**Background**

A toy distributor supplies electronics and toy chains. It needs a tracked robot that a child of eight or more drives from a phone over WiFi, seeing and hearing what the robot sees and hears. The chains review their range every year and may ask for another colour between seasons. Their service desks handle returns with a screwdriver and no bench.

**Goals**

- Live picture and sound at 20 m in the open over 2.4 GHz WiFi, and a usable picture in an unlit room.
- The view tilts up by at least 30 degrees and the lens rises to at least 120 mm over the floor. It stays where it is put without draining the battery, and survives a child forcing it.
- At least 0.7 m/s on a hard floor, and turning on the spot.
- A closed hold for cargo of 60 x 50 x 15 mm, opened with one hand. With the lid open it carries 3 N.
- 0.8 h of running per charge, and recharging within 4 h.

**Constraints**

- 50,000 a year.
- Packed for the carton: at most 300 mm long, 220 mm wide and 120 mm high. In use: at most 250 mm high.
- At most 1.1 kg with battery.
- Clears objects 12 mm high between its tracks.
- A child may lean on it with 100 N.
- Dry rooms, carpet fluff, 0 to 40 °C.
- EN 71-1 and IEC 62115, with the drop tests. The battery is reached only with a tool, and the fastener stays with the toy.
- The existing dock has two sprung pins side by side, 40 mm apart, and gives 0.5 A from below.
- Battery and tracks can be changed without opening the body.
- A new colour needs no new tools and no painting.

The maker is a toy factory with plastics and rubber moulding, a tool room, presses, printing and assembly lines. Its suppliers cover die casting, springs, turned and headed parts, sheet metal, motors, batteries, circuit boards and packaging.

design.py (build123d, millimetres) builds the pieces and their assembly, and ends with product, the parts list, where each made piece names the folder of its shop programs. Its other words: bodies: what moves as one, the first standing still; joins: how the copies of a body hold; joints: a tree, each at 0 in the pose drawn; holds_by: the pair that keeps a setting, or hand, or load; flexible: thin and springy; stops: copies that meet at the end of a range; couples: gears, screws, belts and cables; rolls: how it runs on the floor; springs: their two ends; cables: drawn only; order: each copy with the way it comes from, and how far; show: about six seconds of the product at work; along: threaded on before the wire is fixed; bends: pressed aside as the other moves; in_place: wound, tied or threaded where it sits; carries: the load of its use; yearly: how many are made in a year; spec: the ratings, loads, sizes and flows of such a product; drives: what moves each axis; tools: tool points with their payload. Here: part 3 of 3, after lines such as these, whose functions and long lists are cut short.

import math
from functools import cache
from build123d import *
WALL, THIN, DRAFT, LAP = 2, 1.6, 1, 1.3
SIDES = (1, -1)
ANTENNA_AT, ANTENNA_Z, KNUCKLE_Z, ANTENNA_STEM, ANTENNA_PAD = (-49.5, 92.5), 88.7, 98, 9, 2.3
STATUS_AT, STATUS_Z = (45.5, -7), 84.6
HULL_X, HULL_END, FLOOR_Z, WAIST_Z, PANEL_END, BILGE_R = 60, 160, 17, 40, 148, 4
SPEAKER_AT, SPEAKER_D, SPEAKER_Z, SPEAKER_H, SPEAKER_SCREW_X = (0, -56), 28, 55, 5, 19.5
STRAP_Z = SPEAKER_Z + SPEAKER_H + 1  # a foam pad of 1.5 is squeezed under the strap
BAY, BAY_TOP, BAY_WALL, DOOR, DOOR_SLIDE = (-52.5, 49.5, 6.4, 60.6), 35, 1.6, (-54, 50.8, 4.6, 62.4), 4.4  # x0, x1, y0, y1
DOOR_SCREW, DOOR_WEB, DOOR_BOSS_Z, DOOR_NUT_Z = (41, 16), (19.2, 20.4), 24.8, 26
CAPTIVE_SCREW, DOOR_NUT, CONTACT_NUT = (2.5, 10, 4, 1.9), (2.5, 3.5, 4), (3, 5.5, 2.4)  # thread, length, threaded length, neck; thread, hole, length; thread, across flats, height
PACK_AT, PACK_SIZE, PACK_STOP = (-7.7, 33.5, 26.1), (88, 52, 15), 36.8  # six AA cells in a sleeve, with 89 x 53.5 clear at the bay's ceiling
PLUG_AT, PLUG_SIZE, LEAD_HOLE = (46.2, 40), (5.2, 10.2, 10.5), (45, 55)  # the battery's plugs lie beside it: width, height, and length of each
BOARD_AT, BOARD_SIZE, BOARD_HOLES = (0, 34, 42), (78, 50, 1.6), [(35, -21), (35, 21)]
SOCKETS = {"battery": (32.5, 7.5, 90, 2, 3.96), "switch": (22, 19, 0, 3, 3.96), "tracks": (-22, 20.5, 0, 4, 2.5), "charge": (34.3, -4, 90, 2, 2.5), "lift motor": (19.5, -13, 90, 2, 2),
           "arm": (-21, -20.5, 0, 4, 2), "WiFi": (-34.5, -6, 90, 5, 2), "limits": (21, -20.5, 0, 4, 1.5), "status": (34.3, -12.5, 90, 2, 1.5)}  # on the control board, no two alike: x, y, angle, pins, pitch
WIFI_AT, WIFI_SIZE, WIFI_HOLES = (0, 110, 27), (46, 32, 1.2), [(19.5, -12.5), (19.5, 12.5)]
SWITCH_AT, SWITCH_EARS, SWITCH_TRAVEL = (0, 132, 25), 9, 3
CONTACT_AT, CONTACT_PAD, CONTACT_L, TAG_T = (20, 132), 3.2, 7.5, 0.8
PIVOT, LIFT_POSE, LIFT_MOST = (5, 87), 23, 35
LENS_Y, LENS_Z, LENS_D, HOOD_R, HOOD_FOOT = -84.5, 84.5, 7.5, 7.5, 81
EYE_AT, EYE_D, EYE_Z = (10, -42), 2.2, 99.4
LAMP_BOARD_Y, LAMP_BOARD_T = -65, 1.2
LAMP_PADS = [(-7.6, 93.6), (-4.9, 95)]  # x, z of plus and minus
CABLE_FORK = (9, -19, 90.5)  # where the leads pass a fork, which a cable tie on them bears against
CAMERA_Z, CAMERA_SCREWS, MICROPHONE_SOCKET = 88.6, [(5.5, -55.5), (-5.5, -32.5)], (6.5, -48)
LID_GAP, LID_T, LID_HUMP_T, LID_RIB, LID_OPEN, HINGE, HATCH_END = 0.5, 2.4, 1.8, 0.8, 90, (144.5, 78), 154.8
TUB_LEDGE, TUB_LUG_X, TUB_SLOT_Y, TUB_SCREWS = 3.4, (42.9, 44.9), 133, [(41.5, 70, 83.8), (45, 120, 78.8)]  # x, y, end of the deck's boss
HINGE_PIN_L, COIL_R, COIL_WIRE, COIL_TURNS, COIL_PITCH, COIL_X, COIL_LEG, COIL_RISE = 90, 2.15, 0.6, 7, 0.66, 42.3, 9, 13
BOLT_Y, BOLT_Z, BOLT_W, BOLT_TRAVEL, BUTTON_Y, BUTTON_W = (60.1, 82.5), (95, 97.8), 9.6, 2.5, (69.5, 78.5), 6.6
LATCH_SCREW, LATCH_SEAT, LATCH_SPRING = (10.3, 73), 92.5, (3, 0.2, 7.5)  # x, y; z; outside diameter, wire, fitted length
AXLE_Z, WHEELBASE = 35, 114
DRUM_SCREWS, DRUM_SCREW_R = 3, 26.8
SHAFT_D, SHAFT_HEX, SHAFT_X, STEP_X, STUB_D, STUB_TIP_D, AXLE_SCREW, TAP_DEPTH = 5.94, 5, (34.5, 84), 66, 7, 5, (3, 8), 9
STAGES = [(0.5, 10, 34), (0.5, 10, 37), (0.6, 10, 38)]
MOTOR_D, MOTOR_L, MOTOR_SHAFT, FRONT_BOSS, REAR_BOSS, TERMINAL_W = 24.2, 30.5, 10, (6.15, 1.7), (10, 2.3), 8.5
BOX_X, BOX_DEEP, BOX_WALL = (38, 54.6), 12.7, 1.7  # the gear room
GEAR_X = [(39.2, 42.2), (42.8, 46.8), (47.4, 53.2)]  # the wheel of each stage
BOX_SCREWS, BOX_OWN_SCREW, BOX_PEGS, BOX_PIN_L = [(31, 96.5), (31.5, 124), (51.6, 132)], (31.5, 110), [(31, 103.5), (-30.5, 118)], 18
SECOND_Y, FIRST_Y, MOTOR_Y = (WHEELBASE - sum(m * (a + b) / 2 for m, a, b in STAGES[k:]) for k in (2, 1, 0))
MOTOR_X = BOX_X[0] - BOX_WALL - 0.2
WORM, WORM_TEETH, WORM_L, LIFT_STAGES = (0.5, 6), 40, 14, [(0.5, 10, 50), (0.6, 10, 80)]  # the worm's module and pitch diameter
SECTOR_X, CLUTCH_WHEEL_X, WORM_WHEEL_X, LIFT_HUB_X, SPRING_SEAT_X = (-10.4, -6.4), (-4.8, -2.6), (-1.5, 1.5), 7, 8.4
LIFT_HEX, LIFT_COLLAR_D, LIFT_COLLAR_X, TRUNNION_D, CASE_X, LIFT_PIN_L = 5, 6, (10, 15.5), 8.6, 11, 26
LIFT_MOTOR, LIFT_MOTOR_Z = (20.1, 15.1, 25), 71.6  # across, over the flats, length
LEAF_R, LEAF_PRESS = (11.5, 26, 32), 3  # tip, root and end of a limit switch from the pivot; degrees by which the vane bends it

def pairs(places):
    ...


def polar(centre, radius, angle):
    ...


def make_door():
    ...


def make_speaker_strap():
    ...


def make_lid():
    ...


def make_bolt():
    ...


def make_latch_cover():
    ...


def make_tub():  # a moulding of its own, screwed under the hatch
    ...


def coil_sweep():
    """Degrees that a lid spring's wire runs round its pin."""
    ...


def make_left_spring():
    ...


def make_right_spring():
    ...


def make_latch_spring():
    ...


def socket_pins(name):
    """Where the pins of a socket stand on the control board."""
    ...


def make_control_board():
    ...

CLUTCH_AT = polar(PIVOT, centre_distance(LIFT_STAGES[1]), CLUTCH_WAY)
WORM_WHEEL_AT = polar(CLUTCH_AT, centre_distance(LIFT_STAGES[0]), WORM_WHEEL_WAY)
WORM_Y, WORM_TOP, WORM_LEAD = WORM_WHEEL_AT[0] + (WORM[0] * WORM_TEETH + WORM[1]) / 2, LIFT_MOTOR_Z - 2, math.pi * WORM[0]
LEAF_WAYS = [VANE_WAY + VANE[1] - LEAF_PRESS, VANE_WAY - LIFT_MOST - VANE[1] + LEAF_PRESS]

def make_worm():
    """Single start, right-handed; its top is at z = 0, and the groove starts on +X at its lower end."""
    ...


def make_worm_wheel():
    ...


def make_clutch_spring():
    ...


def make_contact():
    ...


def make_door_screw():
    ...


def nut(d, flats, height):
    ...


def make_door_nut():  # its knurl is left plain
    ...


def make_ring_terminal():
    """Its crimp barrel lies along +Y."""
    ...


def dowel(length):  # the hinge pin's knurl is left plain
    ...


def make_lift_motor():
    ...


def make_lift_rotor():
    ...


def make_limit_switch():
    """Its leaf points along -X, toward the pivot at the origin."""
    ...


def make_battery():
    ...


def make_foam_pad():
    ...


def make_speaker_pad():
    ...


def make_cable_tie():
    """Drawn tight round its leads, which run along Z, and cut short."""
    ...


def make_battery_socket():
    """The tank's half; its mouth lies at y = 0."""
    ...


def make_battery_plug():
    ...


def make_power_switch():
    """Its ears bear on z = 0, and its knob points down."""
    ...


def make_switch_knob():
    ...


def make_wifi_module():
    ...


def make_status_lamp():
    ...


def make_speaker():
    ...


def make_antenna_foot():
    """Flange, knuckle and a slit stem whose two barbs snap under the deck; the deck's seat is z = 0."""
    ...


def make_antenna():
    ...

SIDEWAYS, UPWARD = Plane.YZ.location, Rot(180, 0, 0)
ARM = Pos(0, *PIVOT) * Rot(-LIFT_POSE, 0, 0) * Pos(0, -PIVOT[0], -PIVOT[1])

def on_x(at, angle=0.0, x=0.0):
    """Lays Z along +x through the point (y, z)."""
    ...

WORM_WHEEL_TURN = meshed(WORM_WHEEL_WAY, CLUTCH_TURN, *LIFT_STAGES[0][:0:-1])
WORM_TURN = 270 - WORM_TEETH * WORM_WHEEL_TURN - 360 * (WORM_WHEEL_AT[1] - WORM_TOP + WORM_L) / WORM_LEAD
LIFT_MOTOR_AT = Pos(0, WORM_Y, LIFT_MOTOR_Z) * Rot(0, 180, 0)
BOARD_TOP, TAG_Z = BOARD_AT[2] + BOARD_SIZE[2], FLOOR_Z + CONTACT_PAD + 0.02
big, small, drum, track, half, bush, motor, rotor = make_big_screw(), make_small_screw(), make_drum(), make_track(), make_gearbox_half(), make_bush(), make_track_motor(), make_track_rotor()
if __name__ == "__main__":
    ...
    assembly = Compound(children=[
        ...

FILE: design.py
        on_x(CLUTCH_AT, 0, CLUTCH_WHEEL_X[1]) * make_clutch_spring(),  # Clutch spring-1
        on_x(WORM_WHEEL_AT, WORM_WHEEL_TURN) * make_worm_wheel(),  # Worm wheel-1

        *[on_x(at, 0, -LIFT_PIN_L / 2) * dowel(LIFT_PIN_L) for at in (CLUTCH_AT, WORM_WHEEL_AT)],  # Lift pin
        Pos(0, WORM_Y, WORM_TOP) * Rot(0, 0, WORM_TURN) * make_worm(),  # Worm-1
        LIFT_MOTOR_AT * make_lift_motor(),  # Lift motor-1
        LIFT_MOTOR_AT * make_lift_rotor(),  # Lift motor rotor-1
        *[on_x(PIVOT, way) * make_limit_switch() for way in LEAF_WAYS],  # Limit switch
        # Cargo bay
        Location() * make_tub(),  # Cargo tub-1
        *[Pos(x, y, z - THIN) * UPWARD * small for x, y, z in pairs(TUB_SCREWS)],  # Tub screw
        Location() * make_lid(),  # Lid-1
        on_x(HINGE, 0, -HINGE_PIN_L / 2) * dowel(HINGE_PIN_L),  # Hinge pin-1
        on_x(HINGE, 0, COIL_X) * UPWARD * make_left_spring(),  # Left lid spring-1
        on_x(HINGE, 0, -COIL_X) * make_right_spring(),  # Right lid spring-1
        Location() * make_bolt(),  # Latch bolt-1
        Pos(0, BOLT_Y[1], sum(BOLT_Z) / 2) * Rot(-90, 0, 0) * make_latch_spring(),  # Latch spring-1
        Location() * make_latch_cover(),  # Latch cover-1
        *[Pos(x, y, LATCH_SEAT) * UPWARD * small for x, y in pairs([LATCH_SCREW])],  # Latch screw
        # Electrics
        Pos(*BOARD_AT) * make_control_board(),  # Control board-1
        *[Pos(x, BOARD_AT[1] + y, BOARD_TOP) * small for x, y in pairs(BOARD_HOLES)],  # Board screw
        Pos(*WIFI_AT) * make_wifi_module(),  # WiFi module-1
        *[Pos(x, WIFI_AT[1] + y, WIFI_AT[2] + WIFI_SIZE[2]) * small for x, y in pairs(WIFI_HOLES)],  # Module screw
        Pos(*ANTENNA_AT, ANTENNA_Z) * make_antenna_foot(),  # Antenna foot-1
        Pos(*ANTENNA_AT, ANTENNA_Z) * make_antenna(),  # Antenna-1
        Pos(*STATUS_AT, STATUS_Z) * make_status_lamp(),  # Status lamp-1
        Pos(*SPEAKER_AT, SPEAKER_Z) * make_speaker(),  # Speaker-1
        Pos(*SPEAKER_AT, STRAP_Z) * make_speaker_pad(),  # Speaker pad-1
        Pos(*SPEAKER_AT, STRAP_Z) * make_speaker_strap(),  # Speaker strap-1
        *[Pos(side * SPEAKER_SCREW_X, SPEAKER_AT[1], STRAP_Z + THIN) * small for side in SIDES],  # Strap screw
        Pos(*SWITCH_AT) * make_power_switch(),  # Power switch-1
        Pos(*SWITCH_AT) * Pos(SWITCH_TRAVEL / 2, 0, 0) * make_switch_knob(),  # Switch knob-1
        *[Pos(*SWITCH_AT) * Pos(side * SWITCH_EARS, 0, 0.6) * small for side in SIDES],  # Switch screw
        *[Pos(*at, FLOOR_Z) * make_contact() for at in pairs([CONTACT_AT])],  # Charge contact
        *[Pos(*at, TAG_Z) * make_ring_terminal() for at in pairs([CONTACT_AT])],  # Ring terminal
        *[Pos(*at, TAG_Z + TAG_T) * nut(*CONTACT_NUT) for at in pairs([CONTACT_AT])],  # Contact nut
        Pos(*PACK_AT) * make_battery(),  # Battery-1
        Pos(*PACK_AT[:2], BAY_TOP) * make_foam_pad(),  # Foam pad-1
        Pos(*PLUG_AT, FLOOR_Z + THIN) * make_battery_socket(),  # Battery socket-1
        Pos(*PLUG_AT, FLOOR_Z + THIN) * make_battery_plug(),  # Battery plug-1
        Pos(*LEAD_HOLE, BAY_TOP + BAY_WALL) * make_cable_tie(),  # Cable tie-3
        Pos(*DOOR_SCREW, DOOR_NUT_Z + DOOR_NUT[2]) * make_door_nut(),  # Door nut-1
        Location() * make_door(),  # Battery door-1
        Pos(*DOOR_SCREW, DOOR_WEB[0]) * UPWARD * make_door_screw(),  # Door screw-1
    ])


WHITE, BLACK, NATURAL = "#ecebee plastic", "black plastic", "#e8e2cf plastic"
UP, DOWN, LEFT, RIGHT, AHEAD, ASTERN = [0, 0, 1], [0, 0, -1], [1, 0, 0], [-1, 0, 0], [0, -1, 0], [0, 1, 0]
HANDS = [(1, "left", 1), (2, "right", -1)]  # copy number, name, side


def made(material, finish, *names):
    return {name: {"folder": name.lower().replace(" ", "_"), "material": material, "finish": finish} for name in names}


def bought(what, *names, **words):
    return {name: {"bought": what, **words} for name in names}


def copies(name, *numbers):
    return [f"{name}-{k}" for k in numbers]


def every(name, count):
    return copies(name, *range(1, count + 1))


def raised(x, y, z):
    """A point of the folded arm, as it stands."""
    return [round(v, 2) for v in (ARM * Pos(x, y, z)).position]


def tilted(x, y, z):
    """A direction of the folded arm, as it stands."""
    return [round(v, 4) for v in Vector(x, y, z).rotate(Axis.X, -LIFT_POSE)]


def put(what, way, travel, **words):
    return {"put": [what] if isinstance(what, str) else what, "from": way, "travel": travel, **words}


def first(*what):
    return {"put": list(what)}


def hinge(name, at, axis=LEFT, on="frame", **words):
    return {"name": name, "type": "hinge", "on": on, "moves": name, "at": list(at), "axis": axis, **words}


def geared(follows, drive, stage, follower, driver):
    return {"follows": follows, "drive": drive, "ratio": -stage[2] / stage[1], "between": [follower, driver]}


def drum_screws(drum):
    return copies("Drum screw", *range(DRUM_SCREWS * (drum - 1) + 1, DRUM_SCREWS * drum + 1))


def rolled_in(what, side, mate_y, stage):
    """A gear is lowered into its seats rolling on the pinion ahead of it."""
    module, teeth, _ = stage
    angle = 20 if stage is STAGES[-1] else 8
    lean = math.radians(angle + 2)
    return {"put": [what], "turn": {"at": [side * BOX_X[0], mate_y + module * teeth / 2, AXLE_Z], "axis": LEFT, "angle": angle},
            "path": [[0, round(1.3 * math.cos(lean), 2), round(1.3 * math.sin(lean), 2)], [0, 0, 25]]}


def drive_steps(k, hand, side):
    """One side's motor, gears and shaft go into the lower half of the gearbox one by one."""
    out, inward = [side, 0, 0], [-side, 0, 0]
    return [{"group": f"{hand} motor", "steps": [first(f"Track motor-{k}", f"Track motor rotor-{k}"), put(f"Motor pinion-{k}", out, 10)]}, put(f"@{hand} motor", UP, 30),
            {"group": f"{hand} first gear", "steps": [first(f"First gear-{k}"), put(f"Gear pin-{k}", out, 20)]}, rolled_in(f"@{hand} first gear", side, MOTOR_Y, STAGES[0]),
            {"group": f"{hand} second gear", "steps": [first(f"Second gear-{k}"), put(f"Gear pin-{k + 2}", out, 20)]}, rolled_in(f"@{hand} second gear", side, FIRST_Y, STAGES[1]),
            {"group": f"{hand} shaft", "steps": [first(f"Drive shaft-{k}"), put(f"Output gear-{k}", out, 50), put(f"Bush-{k}", inward, 6), put(f"Bush-{k + 2}", out, 35)]},
            rolled_in(f"@{hand} shaft", side, SECOND_Y, STAGES[2])]


def track_steps(k, hand, side):
    """Wheels, track and drums go together first, and slide onto both axles."""
    out, inward = [side, 0, 0], [-side, 0, 0]
    return [{"group": f"{hand} track", "steps": [first(f"Sprocket-{k}"), put(f"Track-{k}", inward, 35), put(f"Idler-{k}", out, 35), put(copies("Drum", k, k + 2), inward, 25),
                                                 put(drum_screws(k) + drum_screws(k + 2), inward, 25)]},
            put(f"@{hand} track", out, 30), put(copies("Wheel washer", k, k + 2), out, 15), put(copies("Wheel screw, patch lock", k, k + 2), out, 20)]


def plugged(name, *numbers):
    """The last points of leads that drop into those pins of a socket."""
    spots, top = [socket_pins(name)[k - 1] for k in numbers] or [SOCKETS[name][:2]], 17 if SOCKETS[name][-1] > 3 else 10
    return [[(x, BOARD_AT[1] + y, BOARD_TOP + rise) for rise in (top, 0)] for x, y in spots]


def cable(d, colour, points, in_arm=0):
    """A cable through points, of which the first in_arm lie in the folded arm."""
    spots = [Vector(raised(*p) if k < in_arm else p) for k, p in enumerate(points)]
    runs = [(b - a).normalized() for a, b in zip(spots, spots[1:])]
    ways = [runs[0], runs[0]] + [(a + b).normalized() for a, b in zip(runs[1:-2], runs[2:-1])] + [runs[-1], runs[-1]]
    return {"d": d, "finish": f"{colour} plastic", "through": [["lift" if k < in_arm else "frame", [round(v, 2) for v in p], [round(v, 3) for v in way]] for k, (p, way) in enumerate(zip(spots, ways))]}


def leads(d, starts, route, ends, in_arm=0, apart=(1, 0, 0)):
    """A red and a black lead that run side by side along a route."""
    return [cable(d, colour, [*start, *(tuple(Vector(p) + Vector(apart) * side * (d + 0.1) / 2) for p in route), *end], in_arm)
            for colour, side, start, end in zip(("red", "black"), SIDES, starts, ends)]


def stubs(points, way):
    """The first points of leads that leave their terminals along way."""
    return [[tuple(p), tuple(Vector(p) + Vector(way))] for p in points]


def service_loop(x):
    """Slack that lies forward in the nose, so that the deck lifts off before its plugs are pulled."""
    return [(x, -4, 66), (x, -26, 63), (x, -34, 56), (x, -25, 49), (x, 3, 54)]


def cables():
    (px, py), (hx, hy), (wx, wy, wz), (ex, ey), (mx, my) = PLUG_AT, LEAD_HOLE, WIFI_AT, EYE_AT, MICROPHONE_SOCKET
    fx, fy, fz = CABLE_FORK
    fork = lambda side, rise: [(side * fx, fy + run, fz + rise) for run in (-4, 1.5)]
    tag_x, tag_z, pack_end, plug_l = MOTOR_X - MOTOR_L + 2.5, AXLE_Z + MOTOR_D / 2 + 3, PACK_AT[0] + PACK_SIZE[0] / 2, PLUG_SIZE[2]
    poles = [FLOOR_Z + THIN + PLUG_SIZE[1] / 2 + side * 2.5 for side in SIDES]
    # Both battery leads are long enough for the plugs to be joined outside the bay; the tank's pair gets its plug housing after it has passed the hole
    wires = [cable(1.3, colour, [(pack_end - 0.5, 24, PACK_AT[2] + side), (pack_end + 1.5, 24.6, PACK_AT[2] + side), (40.3, 30, z + 1), (40, 52, z), (43, 58, z), (px, py + plug_l + 3, z), (px, py + plug_l, z)])
             for colour, side, z in zip(("red", "black"), SIDES, poles)]
    wires += leads(1.3, stubs([(px, py - plug_l, z) for z in poles], (0, -2, 0)), [(hx, 22.5, 28), (hx, 28, 32.5), (hx, 48, 30.5), (hx, hy - 0.4, 33.6), (hx, hy, BAY_TOP + 1), (hx, hy, 42), (43, 53, 60), (37, 47, 66)], plugged("battery", 2, 1))
    wires += leads(1.3, stubs([(x, SWITCH_AT[1], SWITCH_AT[2] + 9) for x in (4.7, 0)], (0, 0, 8)), [(12, 118, 54), (20, 95, 57), (22, 72, 59), (22, 58, 62)], plugged("switch", 3, 1))
    for (_, _, side), pins, route in zip(HANDS, ((4, 3), (2, 1)), ([(2, 71, 56), (-13, 63, 58.5)], [(-16, 75, 56), (-24, 62, 58)])):
        wires += leads(1.3, stubs([(side * tag_x, MOTOR_Y + y, tag_z) for y in (3.6, -3.6)], (0, 0, 2)), route, plugged("tracks", *pins))
    wires += leads(1, stubs([(x, WORM_Y + LIFT_MOTOR[1] / 2 + 2.7, LIFT_MOTOR_Z + LIFT_MOTOR[2] - 3.5) for x in (3.6, -3.6)], (0, 0, -8)),
                   [(8, 58.5, 74), (30, 57, 72), (48, 52, 72), (52, 44, 66), (44, 33, 63), (26, 24, 60)], plugged("lift motor", 2, 1), apart=UP)
    for way, pins, route in zip(LEAF_WAYS, ((4, 3), (2, 1)), ([(23.5, 22, 68), (23.5, 6, 68), *service_loop(22)], [(19, 6, 62), *service_loop(17.5)])):
        wires += leads(0.9, stubs([(CASE_X + 4, *polar(PIVOT, r, way)) for r in (LEAF_R[1] + 1.8, LEAF_R[2] - 1.8)], (2.5, 0, 0)), route, plugged("limits", *pins))
    # Each lead from the arm's shell to its floor has a loop of slack, so that the two halves can lie open side by side
    wires += leads(0.9, stubs([(x, LAMP_BOARD_Y + LAMP_BOARD_T, z) for x, z in LAMP_PADS], (0, 4, 0)),
                   [(-11, -51, 93.5), (-11.5, -46, 88.5), (-12.5, -51, 84), (-14, -56, 88), (-15.5, -50, 93), (-15, -37, 92), *fork(-1, -0.35), (-15, -11.5, 94), (-23, -5, 92), (-25, 3, 85), (-25, 5, 76), *service_loop(-24)], plugged("arm", 2, 1), 12)
    wires += leads(0.9, stubs([(-ex + x, ey, EYE_Z - 5) for x in (1, -1)], (0, 1.5, -0.5)),
                   [(-11, -33, 92), (-11.5, -31, 87.5), (-13, -37, 85.3), (-17.5, -41, 88), (-18, -37, 94), (-12, -29, 95), *fork(-1, 0.55), (-14, -11.5, 95.5), (-22.5, -4, 94), (-24.5, 4.5, 88), (-24.5, 7, 76), *service_loop(-20)], plugged("arm", 4, 3), 13)
    wires += leads(0.7, stubs([(ex + x, ey, EYE_Z - 5) for x in (1, -1)], (0, 1, -1.5)), [(12, -33, 88), (15.5, -28, 88), (17.5, -34, 88), (16, -46, 90), (12, -50, 95)],
                   [[(mx + 0.7, my + y, CAMERA_Z + 7), (mx, my + y, CAMERA_Z + 4.4)] for y in (-0.6, 0.6)], 9)
    wires += [cable(2.2, "grey", [(5.5, -29.5, CAMERA_Z + 2.7), (6, -28, CAMERA_Z + 2.7), *fork(1, 0), (14, -11, 94.3), (22.5, -4.5, 93), (24.8, 3, 86), (25, 4, 77), (30, -6, 71), (37, 2, 68), (31, 22, 68), (29, 50, 68), (30.5, 70, 57),
                                  (16, 90, 55), (wx + 2, wy - 12.7, 42), (wx + 2, wy - 12.7, wz + 6)], 6),
              cable(2.6, "grey", [(wx - 10, wy - 12.3, wz + 6), (wx - 10, wy - 12.3, 44), (-22, 85, 56), (-33.5, 56, 60), (-34.5, 36, 60), *plugged("WiFi")[0]]),
              cable(1.1, "black", [(wx - 18, wy, wz + 3), (wx - 18, wy, 40), (-22, 134, 50), (-33, 146, 54), (-42, 131, 57), (-49, 104, 61), (*ANTENNA_AT, 72), (*ANTENNA_AT, ANTENNA_Z)])]
    wires += leads(0.9, stubs([(x, SPEAKER_AT[1] + 10.8, SPEAKER_Z + 3) for x in (2, -2)], (0, 3, 1.5)), [(24, -14, 62), (44, 20, 58), (47, 62, 58), (33, 84, 55)], [[(wx + x, wy - 12.7, z) for z in (42, wz + 6)] for x in (12.5, 10.5)])
    wires += leads(1, stubs([(x, y + 10, TAG_Z + 1.3) for x, y in pairs([CONTACT_AT])], (0, 2, 0.5)), [(8, 149, 34), (14, 140, 50), (30, 112, 55), (50, 80, 56), (50, 45, 58), (39, 32, 59)], plugged("charge", 1, 2))
    wires += leads(0.9, stubs([(STATUS_AT[0] + x, STATUS_AT[1], STATUS_Z - 4) for x in (1.27, -1.27)], (0, 0, -5)), [(49, 6, 68), (54, 30, 67), (54, 52, 62), (53, 52, 53), (47, 32, 53), (38, 23, 57)], plugged("status", 1, 2))
    return wires


LAMP_COPIES = ["Top lamp-1", *every("Middle lamp", 2), *every("Low lamp", 2)]

product = {
    "name": "WiFi camera tank, a tracked toy robot",
    "yearly": 50000,
    "pieces": {
        **made("ABS", WHITE, "Hull", "Deck", "Left panel", "Right panel", "Battery door", "Arm shell", "Arm floor", "Lid", "Latch cover", "Latch bolt", "Cargo tub", "Speaker strap", "Left lift case", "Right lift case"),
        **made("ABS", BLACK, "Sprocket", "Idler", "Drum", "Gearbox half"),
        **made("rubber NR", "black rubber", "Track"),
        **made("acetal (POM)", "white plastic", "Motor pinion", "Second gear", "Worm", "Clutch gear", "Clutch pinion"),
        **made("PA6", NATURAL, "First gear", "Output gear", "Worm wheel", "Sector gear"),
        **made("cold-heading steel C10C", "zinc steel", "Drive shaft", "Stub axle", "Lift shaft"),
        **made("brass C260", "nickel", "Charge contact"),
        **made("spring steel", "steel", "Latch spring", "Clutch spring"),
        **{name: {**words, "flexible": True} for name, words in made("spring steel", "steel", "Left lid spring", "Right lid spring").items()},
        **made("FR4", "green", "Control board", "Lamp board"),
        **bought("TAPPING 2.6x10", "Body screw", "Gearbox screw", "Lug screw", "Ear screw"),
        **bought("TAPPING 2x6", "Wing screw", "Drum screw", "Arm screw", "Camera screw", "Case screw", "Tub screw", "Latch screw", "Board screw", "Module screw", "Strap screw", "Switch screw", "Closing screw"),
        **bought("ISO7045 M3x8", "Wheel screw, patch lock"),
        **bought("ISO7089 M3", "Wheel washer"),
        **bought("ISO4032 M3", "Contact nut"),
        **bought("INSERT M2.5x4", "Door nut"),
        **bought("captive pan head screw M2.5 x 10, necked, with 4 mm of thread", "Door screw", finish="nickel", material="steel", grams=0.5,
                 threads=[{"male": True, "d": CAPTIVE_SCREW[0], "pitch": 0.45, "from": [0, 0, CAPTIVE_SCREW[2] - CAPTIVE_SCREW[1]], "to": [0, 0, -CAPTIVE_SCREW[1]]}]),
        **bought("crimp ring terminal M3, tinned", "Ring terminal", finish="nickel", material="brass", grams=0.3),
        **bought(f"ISO2338 2x{BOX_PIN_L}", "Gear pin"),
        **bought(f"steel axle 2 x {LIFT_PIN_L}, nickel plated", "Lift pin", finish="nickel", material="steel", grams=0.6),
        **bought(f"steel axle 2 x {HINGE_PIN_L}, nickel plated, knurled at one end", "Hinge pin", finish="nickel", material="steel", grams=2.2),
        **bought("flanged bush 6 x 8 x 4, oil-filled sintered bronze", "Bush", finish="bronze", material="bronze", grams=0.8),
        **bought("brushed DC motor size 280, 7.2 V, 10 mNm and 2 A at stall, with knurled shaft and suppression capacitor", "Track motor", finish="zinc steel", material="steel", grams=29),
        **bought("brushed DC motor size 280, 7.2 V, 10 mNm and 2 A at stall, with knurled shaft and suppression capacitor", "Track motor rotor", finish="steel", material="steel", grams=13),
        **bought("brushed DC motor size 130, 7.2 V, 3 mNm and 0.5 A at stall, with knurled shaft and suppression capacitor", "Lift motor", finish="zinc steel", material="steel", grams=12),
        **bought("brushed DC motor size 130, 7.2 V, 3 mNm and 0.5 A at stall, with knurled shaft and suppression capacitor", "Lift motor rotor", finish="steel", material="steel", grams=5),
        **bought("leaf limit switch 16 V 0.5 A", "Limit switch", finish=BLACK, material="PA6", grams=0.4, flexible=True),  # only its leaf bends
        **bought("USB camera module 0.3 megapixel with microphone input, 5 V 0.5 W", "Camera", finish=BLACK, material="FR4", grams=4),
        **bought("infrared LED 5 mm, 850 nm, 1.5 V 0.03 W", "Top lamp", "Middle lamp", "Low lamp", finish="clear", material="epoxy", grams=0.3),
        **bought("green LED 3 mm, 2.1 V 0.01 W", "Status lamp", finish="green plastic", material="epoxy", grams=0.2),
        **bought("electret microphone 6 x 2.7", "Microphone", finish=BLACK, material="aluminium", grams=0.2),
        **bought("photoresistor light sensor 5 mm, GL5528", "Light sensor", finish=BLACK, material="ceramic", grams=0.2),
        **bought("WiFi video module 2.4 GHz with audio amplifier, 5 V 1.5 W", "WiFi module", finish="green", material="FR4", grams=12),
        **bought("2.4 GHz swivel antenna, snap-in, with friction knuckle and coaxial lead", "Antenna foot", finish=BLACK, material="PC", grams=2),
        **bought("2.4 GHz swivel antenna, snap-in, with friction knuckle and coaxial lead", "Antenna", finish=BLACK, material="TPE", grams=10),
        **bought("speaker 28 mm, 8 ohm 0.5 W", "Speaker", finish="steel", material="steel", grams=7),
        **bought("slide switch 30 V 5 A", "Power switch", finish="steel", material="steel", grams=2),
        **bought("slide switch 30 V 5 A", "Switch knob", finish=BLACK, material="PA6", grams=0.2),
        **bought("NiMH battery pack 6 x AA, 7.2 V 1.3 Ah, with thermal breaker", "Battery", finish="green plastic", material="steel", grams=150),
        **bought("self-adhesive foam pad 70 x 30 x 2", "Foam pad", finish="black", material="foam", grams=0.3),
        **bought("self-adhesive foam pad 14 x 6 x 1.5", "Speaker pad", finish="black", material="foam", grams=0.02),
        **bought("cable tie 2.5 x 60", "Cable tie", finish=NATURAL, material="PA6", grams=0.1),
        **bought("keyed two-pole cable socket 5 mm, 15 A", "Battery socket", finish="white plastic", material="PA6", grams=0.9),
        **bought("keyed two-pole cable plug 5 mm, 15 A", "Battery plug", finish="white plastic", material="PA6", grams=1),
    },
    "bodies": {
        "frame": ["Hull-1"],
        **{f"{hand} {body}": members for k, hand, _ in HANDS for body, members in {
            "sprocket": [f"Sprocket-{k}", f"Drum-{k}", *drum_screws(k), f"Drive shaft-{k}", f"Output gear-{k}", f"Wheel washer-{k}", f"Wheel screw, patch lock-{k}"],
            "idler": [f"Idler-{k}", f"Drum-{k + 2}", *drum_screws(k + 2)],
            "second gear": [f"Second gear-{k}"], "first gear": [f"First gear-{k}"], "rotor": [f"Track motor rotor-{k}", f"Motor pinion-{k}"]}.items()},
        "lift": ["Arm shell-1", "Arm floor-1", *every("Arm screw", 4), "Camera-1", *every("Camera screw", 2), "Lamp board-1", *LAMP_COPIES, "Microphone-1", "Light sensor-1", *every("Cable tie", 2), "Sector gear-1", "Lift shaft-1", *every("Ear screw", 2)],
        "clutch": ["Clutch pinion-1", "Clutch gear-1"],  # they turn as one up to 0.3 N m at the arm, and then their dogs ride over
        "worm wheel": ["Worm wheel-1"],
        "lift rotor": ["Lift motor rotor-1", "Worm-1"],
        "lid": ["Lid-1", "Latch cover-1", *every("Latch screw", 2), "Latch spring-1"],
        "latch": ["Latch bolt-1"],
        "antenna": ["Antenna-1"],
        "power": ["Switch knob-1"],
    },
    "joins": [
        *[[f"{a}-{k}", f"{b}-{k}", "press"] for k in (1, 2) for a, b in (("Motor pinion", "Track motor rotor"), ("Output gear", "Drive shaft"))],
        *[[name, "Hull-1", "press"] for name in (*every("Stub axle", 2), *every("Charge contact", 2))],
        *[[name, "Lamp board-1", "solder"] for name in LAMP_COPIES],
        *[[name, "Left lift case-1", "glue"] for name in every("Limit switch", 2)],
        ["Microphone-1", "Arm shell-1", "glue"], ["Light sensor-1", "Arm shell-1", "glue"], ["Camera-1", "Arm floor-1", "glue"], ["Lift shaft-1", "Sector gear-1", "press"], ["Worm-1", "Lift motor rotor-1", "press"],
        ["Hinge pin-1", "Cargo tub-1", "press"], ["Antenna foot-1", "Deck-1", "snap"], ["Status lamp-1", "Deck-1", "glue"], ["Door nut-1", "Hull-1", "press"],
        ["Foam pad-1", "Hull-1", "glue"], ["Speaker pad-1", "Speaker strap-1", "glue"],
        ["Battery plug-1", "Battery socket-1", "press"],  # held by its sprung contacts, and pulled out by hand
    ],
    "joints": [
        *[hinge(f"{hand} {body}", (side * x, y, AXLE_Z)) for _, hand, side in HANDS for body, x, y in (
            ("sprocket", BOX_X[1], WHEELBASE), ("idler", STEP_X, 0), ("second gear", GEAR_X[1][0], SECOND_Y), ("first gear", GEAR_X[1][0], FIRST_Y), ("rotor", MOTOR_X, MOTOR_Y))],
        hinge("lift", (0, *PIVOT), RIGHT, range=[-LIFT_POSE, LIFT_MOST - LIFT_POSE]),
        hinge("clutch", (0, *CLUTCH_AT), RIGHT),
        hinge("worm wheel", (0, *WORM_WHEEL_AT), RIGHT),
        hinge("lift rotor", (0, WORM_Y, LIFT_MOTOR_Z), UP),
        hinge("lid", (0, *HINGE), RIGHT, range=[0, LID_OPEN], after={"latch": BOLT_TRAVEL}, holds_by=["Latch bolt-1", "Deck-1"]),
        {"name": "latch", "type": "slide", "on": "lid", "moves": "latch", "at": [0, BUTTON_Y[0], BOLT_Z[0]], "axis": ASTERN, "range": [0, BOLT_TRAVEL]},
        hinge("antenna", (*ANTENNA_AT, KNUCKLE_Z), range=[0, 90], holds_by=["Antenna-1", "Antenna foot-1"]),
        {"name": "power", "type": "slide", "on": "frame", "moves": "power", "at": list(SWITCH_AT), "axis": LEFT, "range": [-SWITCH_TRAVEL, 0], "holds_by": ["Switch knob-1", "Power switch-1"]},
    ],
    "stops": [{"joint": "lid", "at": LID_OPEN, "between": ["Lid-1", "Cargo tub-1"]},
              *[{"joint": "latch", "at": at, "between": ["Latch bolt-1", "Lid-1"]} for at in (0, BOLT_TRAVEL)]],
    "couples": [
        *[couple for k, hand, _ in HANDS for couple in (
            {"follows": f"{hand} idler", "drive": f"{hand} sprocket", "between": [f"Idler-{k}", f"Sprocket-{k}"], "belt": f"Track-{k}"},
            geared(f"{hand} second gear", f"{hand} sprocket", STAGES[2], f"Second gear-{k}", f"Output gear-{k}"),
            geared(f"{hand} first gear", f"{hand} second gear", STAGES[1], f"First gear-{k}", f"Second gear-{k}"),
            geared(f"{hand} rotor", f"{hand} first gear", STAGES[0], f"Motor pinion-{k}", f"First gear-{k}"))],
        geared("clutch", "lift", LIFT_STAGES[1], "Clutch pinion-1", "Sector gear-1"),
        geared("worm wheel", "clutch", LIFT_STAGES[0], "Worm wheel-1", "Clutch gear-1"),
        {"follows": "lift rotor", "drive": "worm wheel", "ratio": WORM_TEETH, "between": ["Worm-1", "Worm wheel-1"]},
    ],
    "drives": [*[{"joint": f"{hand} sprocket", "by": [f"Track motor-{k}", f"Track motor rotor-{k}"], "rated": 0.1, "peak": 0.2, "speed": 1500} for k, hand, _ in HANDS],
               {"joint": "lift", "by": ["Lift motor-1", "Lift motor rotor-1"], "rated": 0.1, "peak": 0.3, "speed": 20}],
    "tools": [{"on": "Camera-1", "at": raised(0, LENS_Y + 2, LENS_Z), "payload_kg": 0}],  # the arm carries nothing but its camera
    "rolls": {"along": AHEAD, "wheels": [[f"{hand} {wheel.lower()}", f"{wheel}-{k}"] for k, hand, _ in HANDS for wheel in ("Sprocket", "Idler")]},
    "carries": [{"on": ["Cargo tub-1"], "newtons": 3}],
    "bends": [[name, "Sector gear-1"] for name in every("Limit switch", 2)],
    "springs": [
        {"copy": "Latch spring-1", "from": ["latch", [0, BOLT_Y[1], sum(BOLT_Z) / 2]], "to": ["lid", [0, BOLT_Y[1] + LATCH_SPRING[2], sum(BOLT_Z) / 2]]},
        *[{"copy": f"{hand.title()} lid spring-1", "from": ["frame", [side * COIL_X, HINGE[0] - COIL_LEG, HINGE[1] - COIL_R]],
           "to": ["lid", [side * (COIL_X - COIL_PITCH * coil_sweep() / 360), *polar(polar(HINGE, COIL_R, 90 - COIL_RISE), COIL_LEG, 180 - COIL_RISE)]]} for _, hand, side in HANDS],
    ],
    # Rails. 7.2 V, 3.6 A at the peak: battery, plug (15 A), power switch (5 A) and resettable fuse to the control board; the dock's charger (0.5 A, with its own cut-off; not drawn) feeds the battery through the contacts, a diode and a second fuse.
    # 7.2 V feeds two DRV8231A (left and right track motor, 0.7 A each at rated torque), the DRV8837 (lift motor, 0.5 A) and, through a MOSFET, the lamp board (40 mA).
    # Each DRV8231A limits its motor to 1.33 A. The controller reads both currents and stops a motor that stays at the limit for a second, and each motor has a resettable fuse of 0.75 A besides.
    # 5 V, 0.5 A from the step-down converter: WiFi module, and through it camera, microphone and speaker. 3.3 V, 20 mA from 7.2 V: controller, limit switches, light sensor, status lamp.
    # Below 6 V the controller turns converter, drivers and lamps off and sleeps, which leaves 0.1 mA.
    # There is no stop button: the power switch cuts all drives, and the controller stops them when the link is lost.
    "cables": cables(),
    "order": [  # the leads, which are laid and plugged in along the way, have no steps
        first("Hull-1"),
        put("Stub axle-1", RIGHT, 42), put("Stub axle-2", LEFT, 42),
        put([*every("Charge contact", 2), "Foam pad-1"], DOWN, 25), put([*every("Ring terminal", 2), "Door nut-1"], UP, 60), put(every("Contact nut", 2), UP, 60),
        {"put": ["Cable tie-3"], "in_place": "tied"},
        put(["Power switch-1", "Switch knob-1"], UP, 70), put(every("Switch screw", 2), UP, 60),
        put(["WiFi module-1", "Control board-1", "Speaker-1"], UP, 60), {"group": "strap", "steps": [first("Speaker strap-1"), put("Speaker pad-1", DOWN, 10)]}, put("@strap", UP, 20),
        put([*every("Module screw", 4), *every("Board screw", 4), *every("Strap screw", 2)], UP, 60),
        {"group": "gearbox", "steps": [first("Gearbox half-1"), *(step for hand in HANDS for step in drive_steps(*hand)), put("Gearbox half-2", UP, 20),
                                       put("Closing screw-1", UP, 20), put("Closing screw-2", DOWN, 20)]},
        put("@gearbox", UP, 65), put(every("Gearbox screw", 6), UP, 55),
        {"group": "deck", "steps": [
            first("Deck-1"),
            put(["Antenna foot-1", "Antenna-1"], UP, 15), put("Status lamp-1", DOWN, 25),
            {"group": "cargo bay", "steps": [
                first("Cargo tub-1"),
                {"group": "lid", "steps": [first("Lid-1"), put("Latch bolt-1", DOWN, 15),
                                           put("Latch spring-1", DOWN, 15), put("Latch cover-1", DOWN, 15), put(every("Latch screw", 2), DOWN, 15)]},
                put(["Left lid spring-1", "Right lid spring-1"], UP, 15), put("@lid", UP, 25), put("Hinge pin-1", LEFT, 95)]},
            put("@cargo bay", DOWN, 45), put(every("Tub screw", 4), DOWN, 25),
            {"group": "arm", "steps": [
                first("Arm shell-1"),
                put(["Microphone-1", "Light sensor-1"], tilted(*DOWN), 25),
                {"group": "lamps", "steps": [first("Lamp board-1"), put(LAMP_COPIES, tilted(*AHEAD), 15)]},
                {"put": ["@lamps"], "path": [tilted(0, 9, 0), tilted(0, 0, -25)]},
                {"group": "arm floor", "steps": [first("Arm floor-1"), put("Camera-1", tilted(*UP), 15), put(every("Camera screw", 2), tilted(*UP), 15),
                                                 {"put": every("Cable tie", 2), "in_place": "tied"}]},
                put("@arm floor", tilted(*DOWN), 25), put(every("Arm screw", 4), tilted(*DOWN), 15)]},
            {"put": ["@arm"], "path": [tilted(0, -25, 0), [0, 0, 40]]},
            {"group": "lift", "steps": [
                first("Right lift case-1"),
                {"group": "sector", "steps": [first("Sector gear-1"), put("Lift shaft-1", LEFT, 40)]},
                put(every("Lift pin", 2), LEFT, 20), put("@sector", LEFT, 40), put("Clutch pinion-1", LEFT, 30), put("Clutch gear-1", LEFT, 25), put(["Worm wheel-1", "Clutch spring-1"], LEFT, 25),
                {"group": "lift motor", "steps": [first("Lift motor-1", "Lift motor rotor-1"), put("Worm-1", DOWN, 12)]},
                put("@lift motor", LEFT, 25),
                {"group": "left case", "steps": [first("Left lift case-1"), put(every("Limit switch", 2), RIGHT, 20)]},
                put("@left case", LEFT, 25), put(every("Case screw", 3), LEFT, 20)]},
            put("@lift", DOWN, 55), put(every("Lug screw", 4), DOWN, 40), put(every("Ear screw", 2), tilted(*DOWN), 45),
            put(["Left panel-1", "Right panel-1"], DOWN, 45), put(every("Wing screw", 6), DOWN, 45)]},
        put("@deck", UP, 55), put(every("Body screw", 6), DOWN, 65),
        *(step for hand in HANDS for step in track_steps(*hand)),
        {"group": "plugs", "steps": [first("Battery socket-1"), put("Battery plug-1", ASTERN, 10)]}, put("@plugs", DOWN, 20), put("Battery-1", DOWN, 20),
        {"put": ["Battery door-1"], "path": [[DOOR_SLIDE, 0, 0], [0, 0, -10]]},
        put("Door screw-1", DOWN, 15),  # the first time, it cuts its way through the door's web
    ],
    "show": [{"move": {"lift": -LIFT_POSE}, "seconds": 1.2}, {"move": {"roll": 300}, "seconds": 1.2}, {"move": {"lift": LIFT_MOST - LIFT_POSE}, "seconds": 1.8}, {"light": True, "seconds": 0.5},
             {"move": {"latch": BOLT_TRAVEL}, "seconds": 0.3}, {"move": {"lid": LID_OPEN}, "seconds": 0.6}, {"move": {"antenna": 45}, "seconds": 0.5}],
    "spec": {"grams": 976, "size": [195, 270, None], "volts": 7.2, "watts": 9, "run_hours": 0.8, "use": "toy"},
}
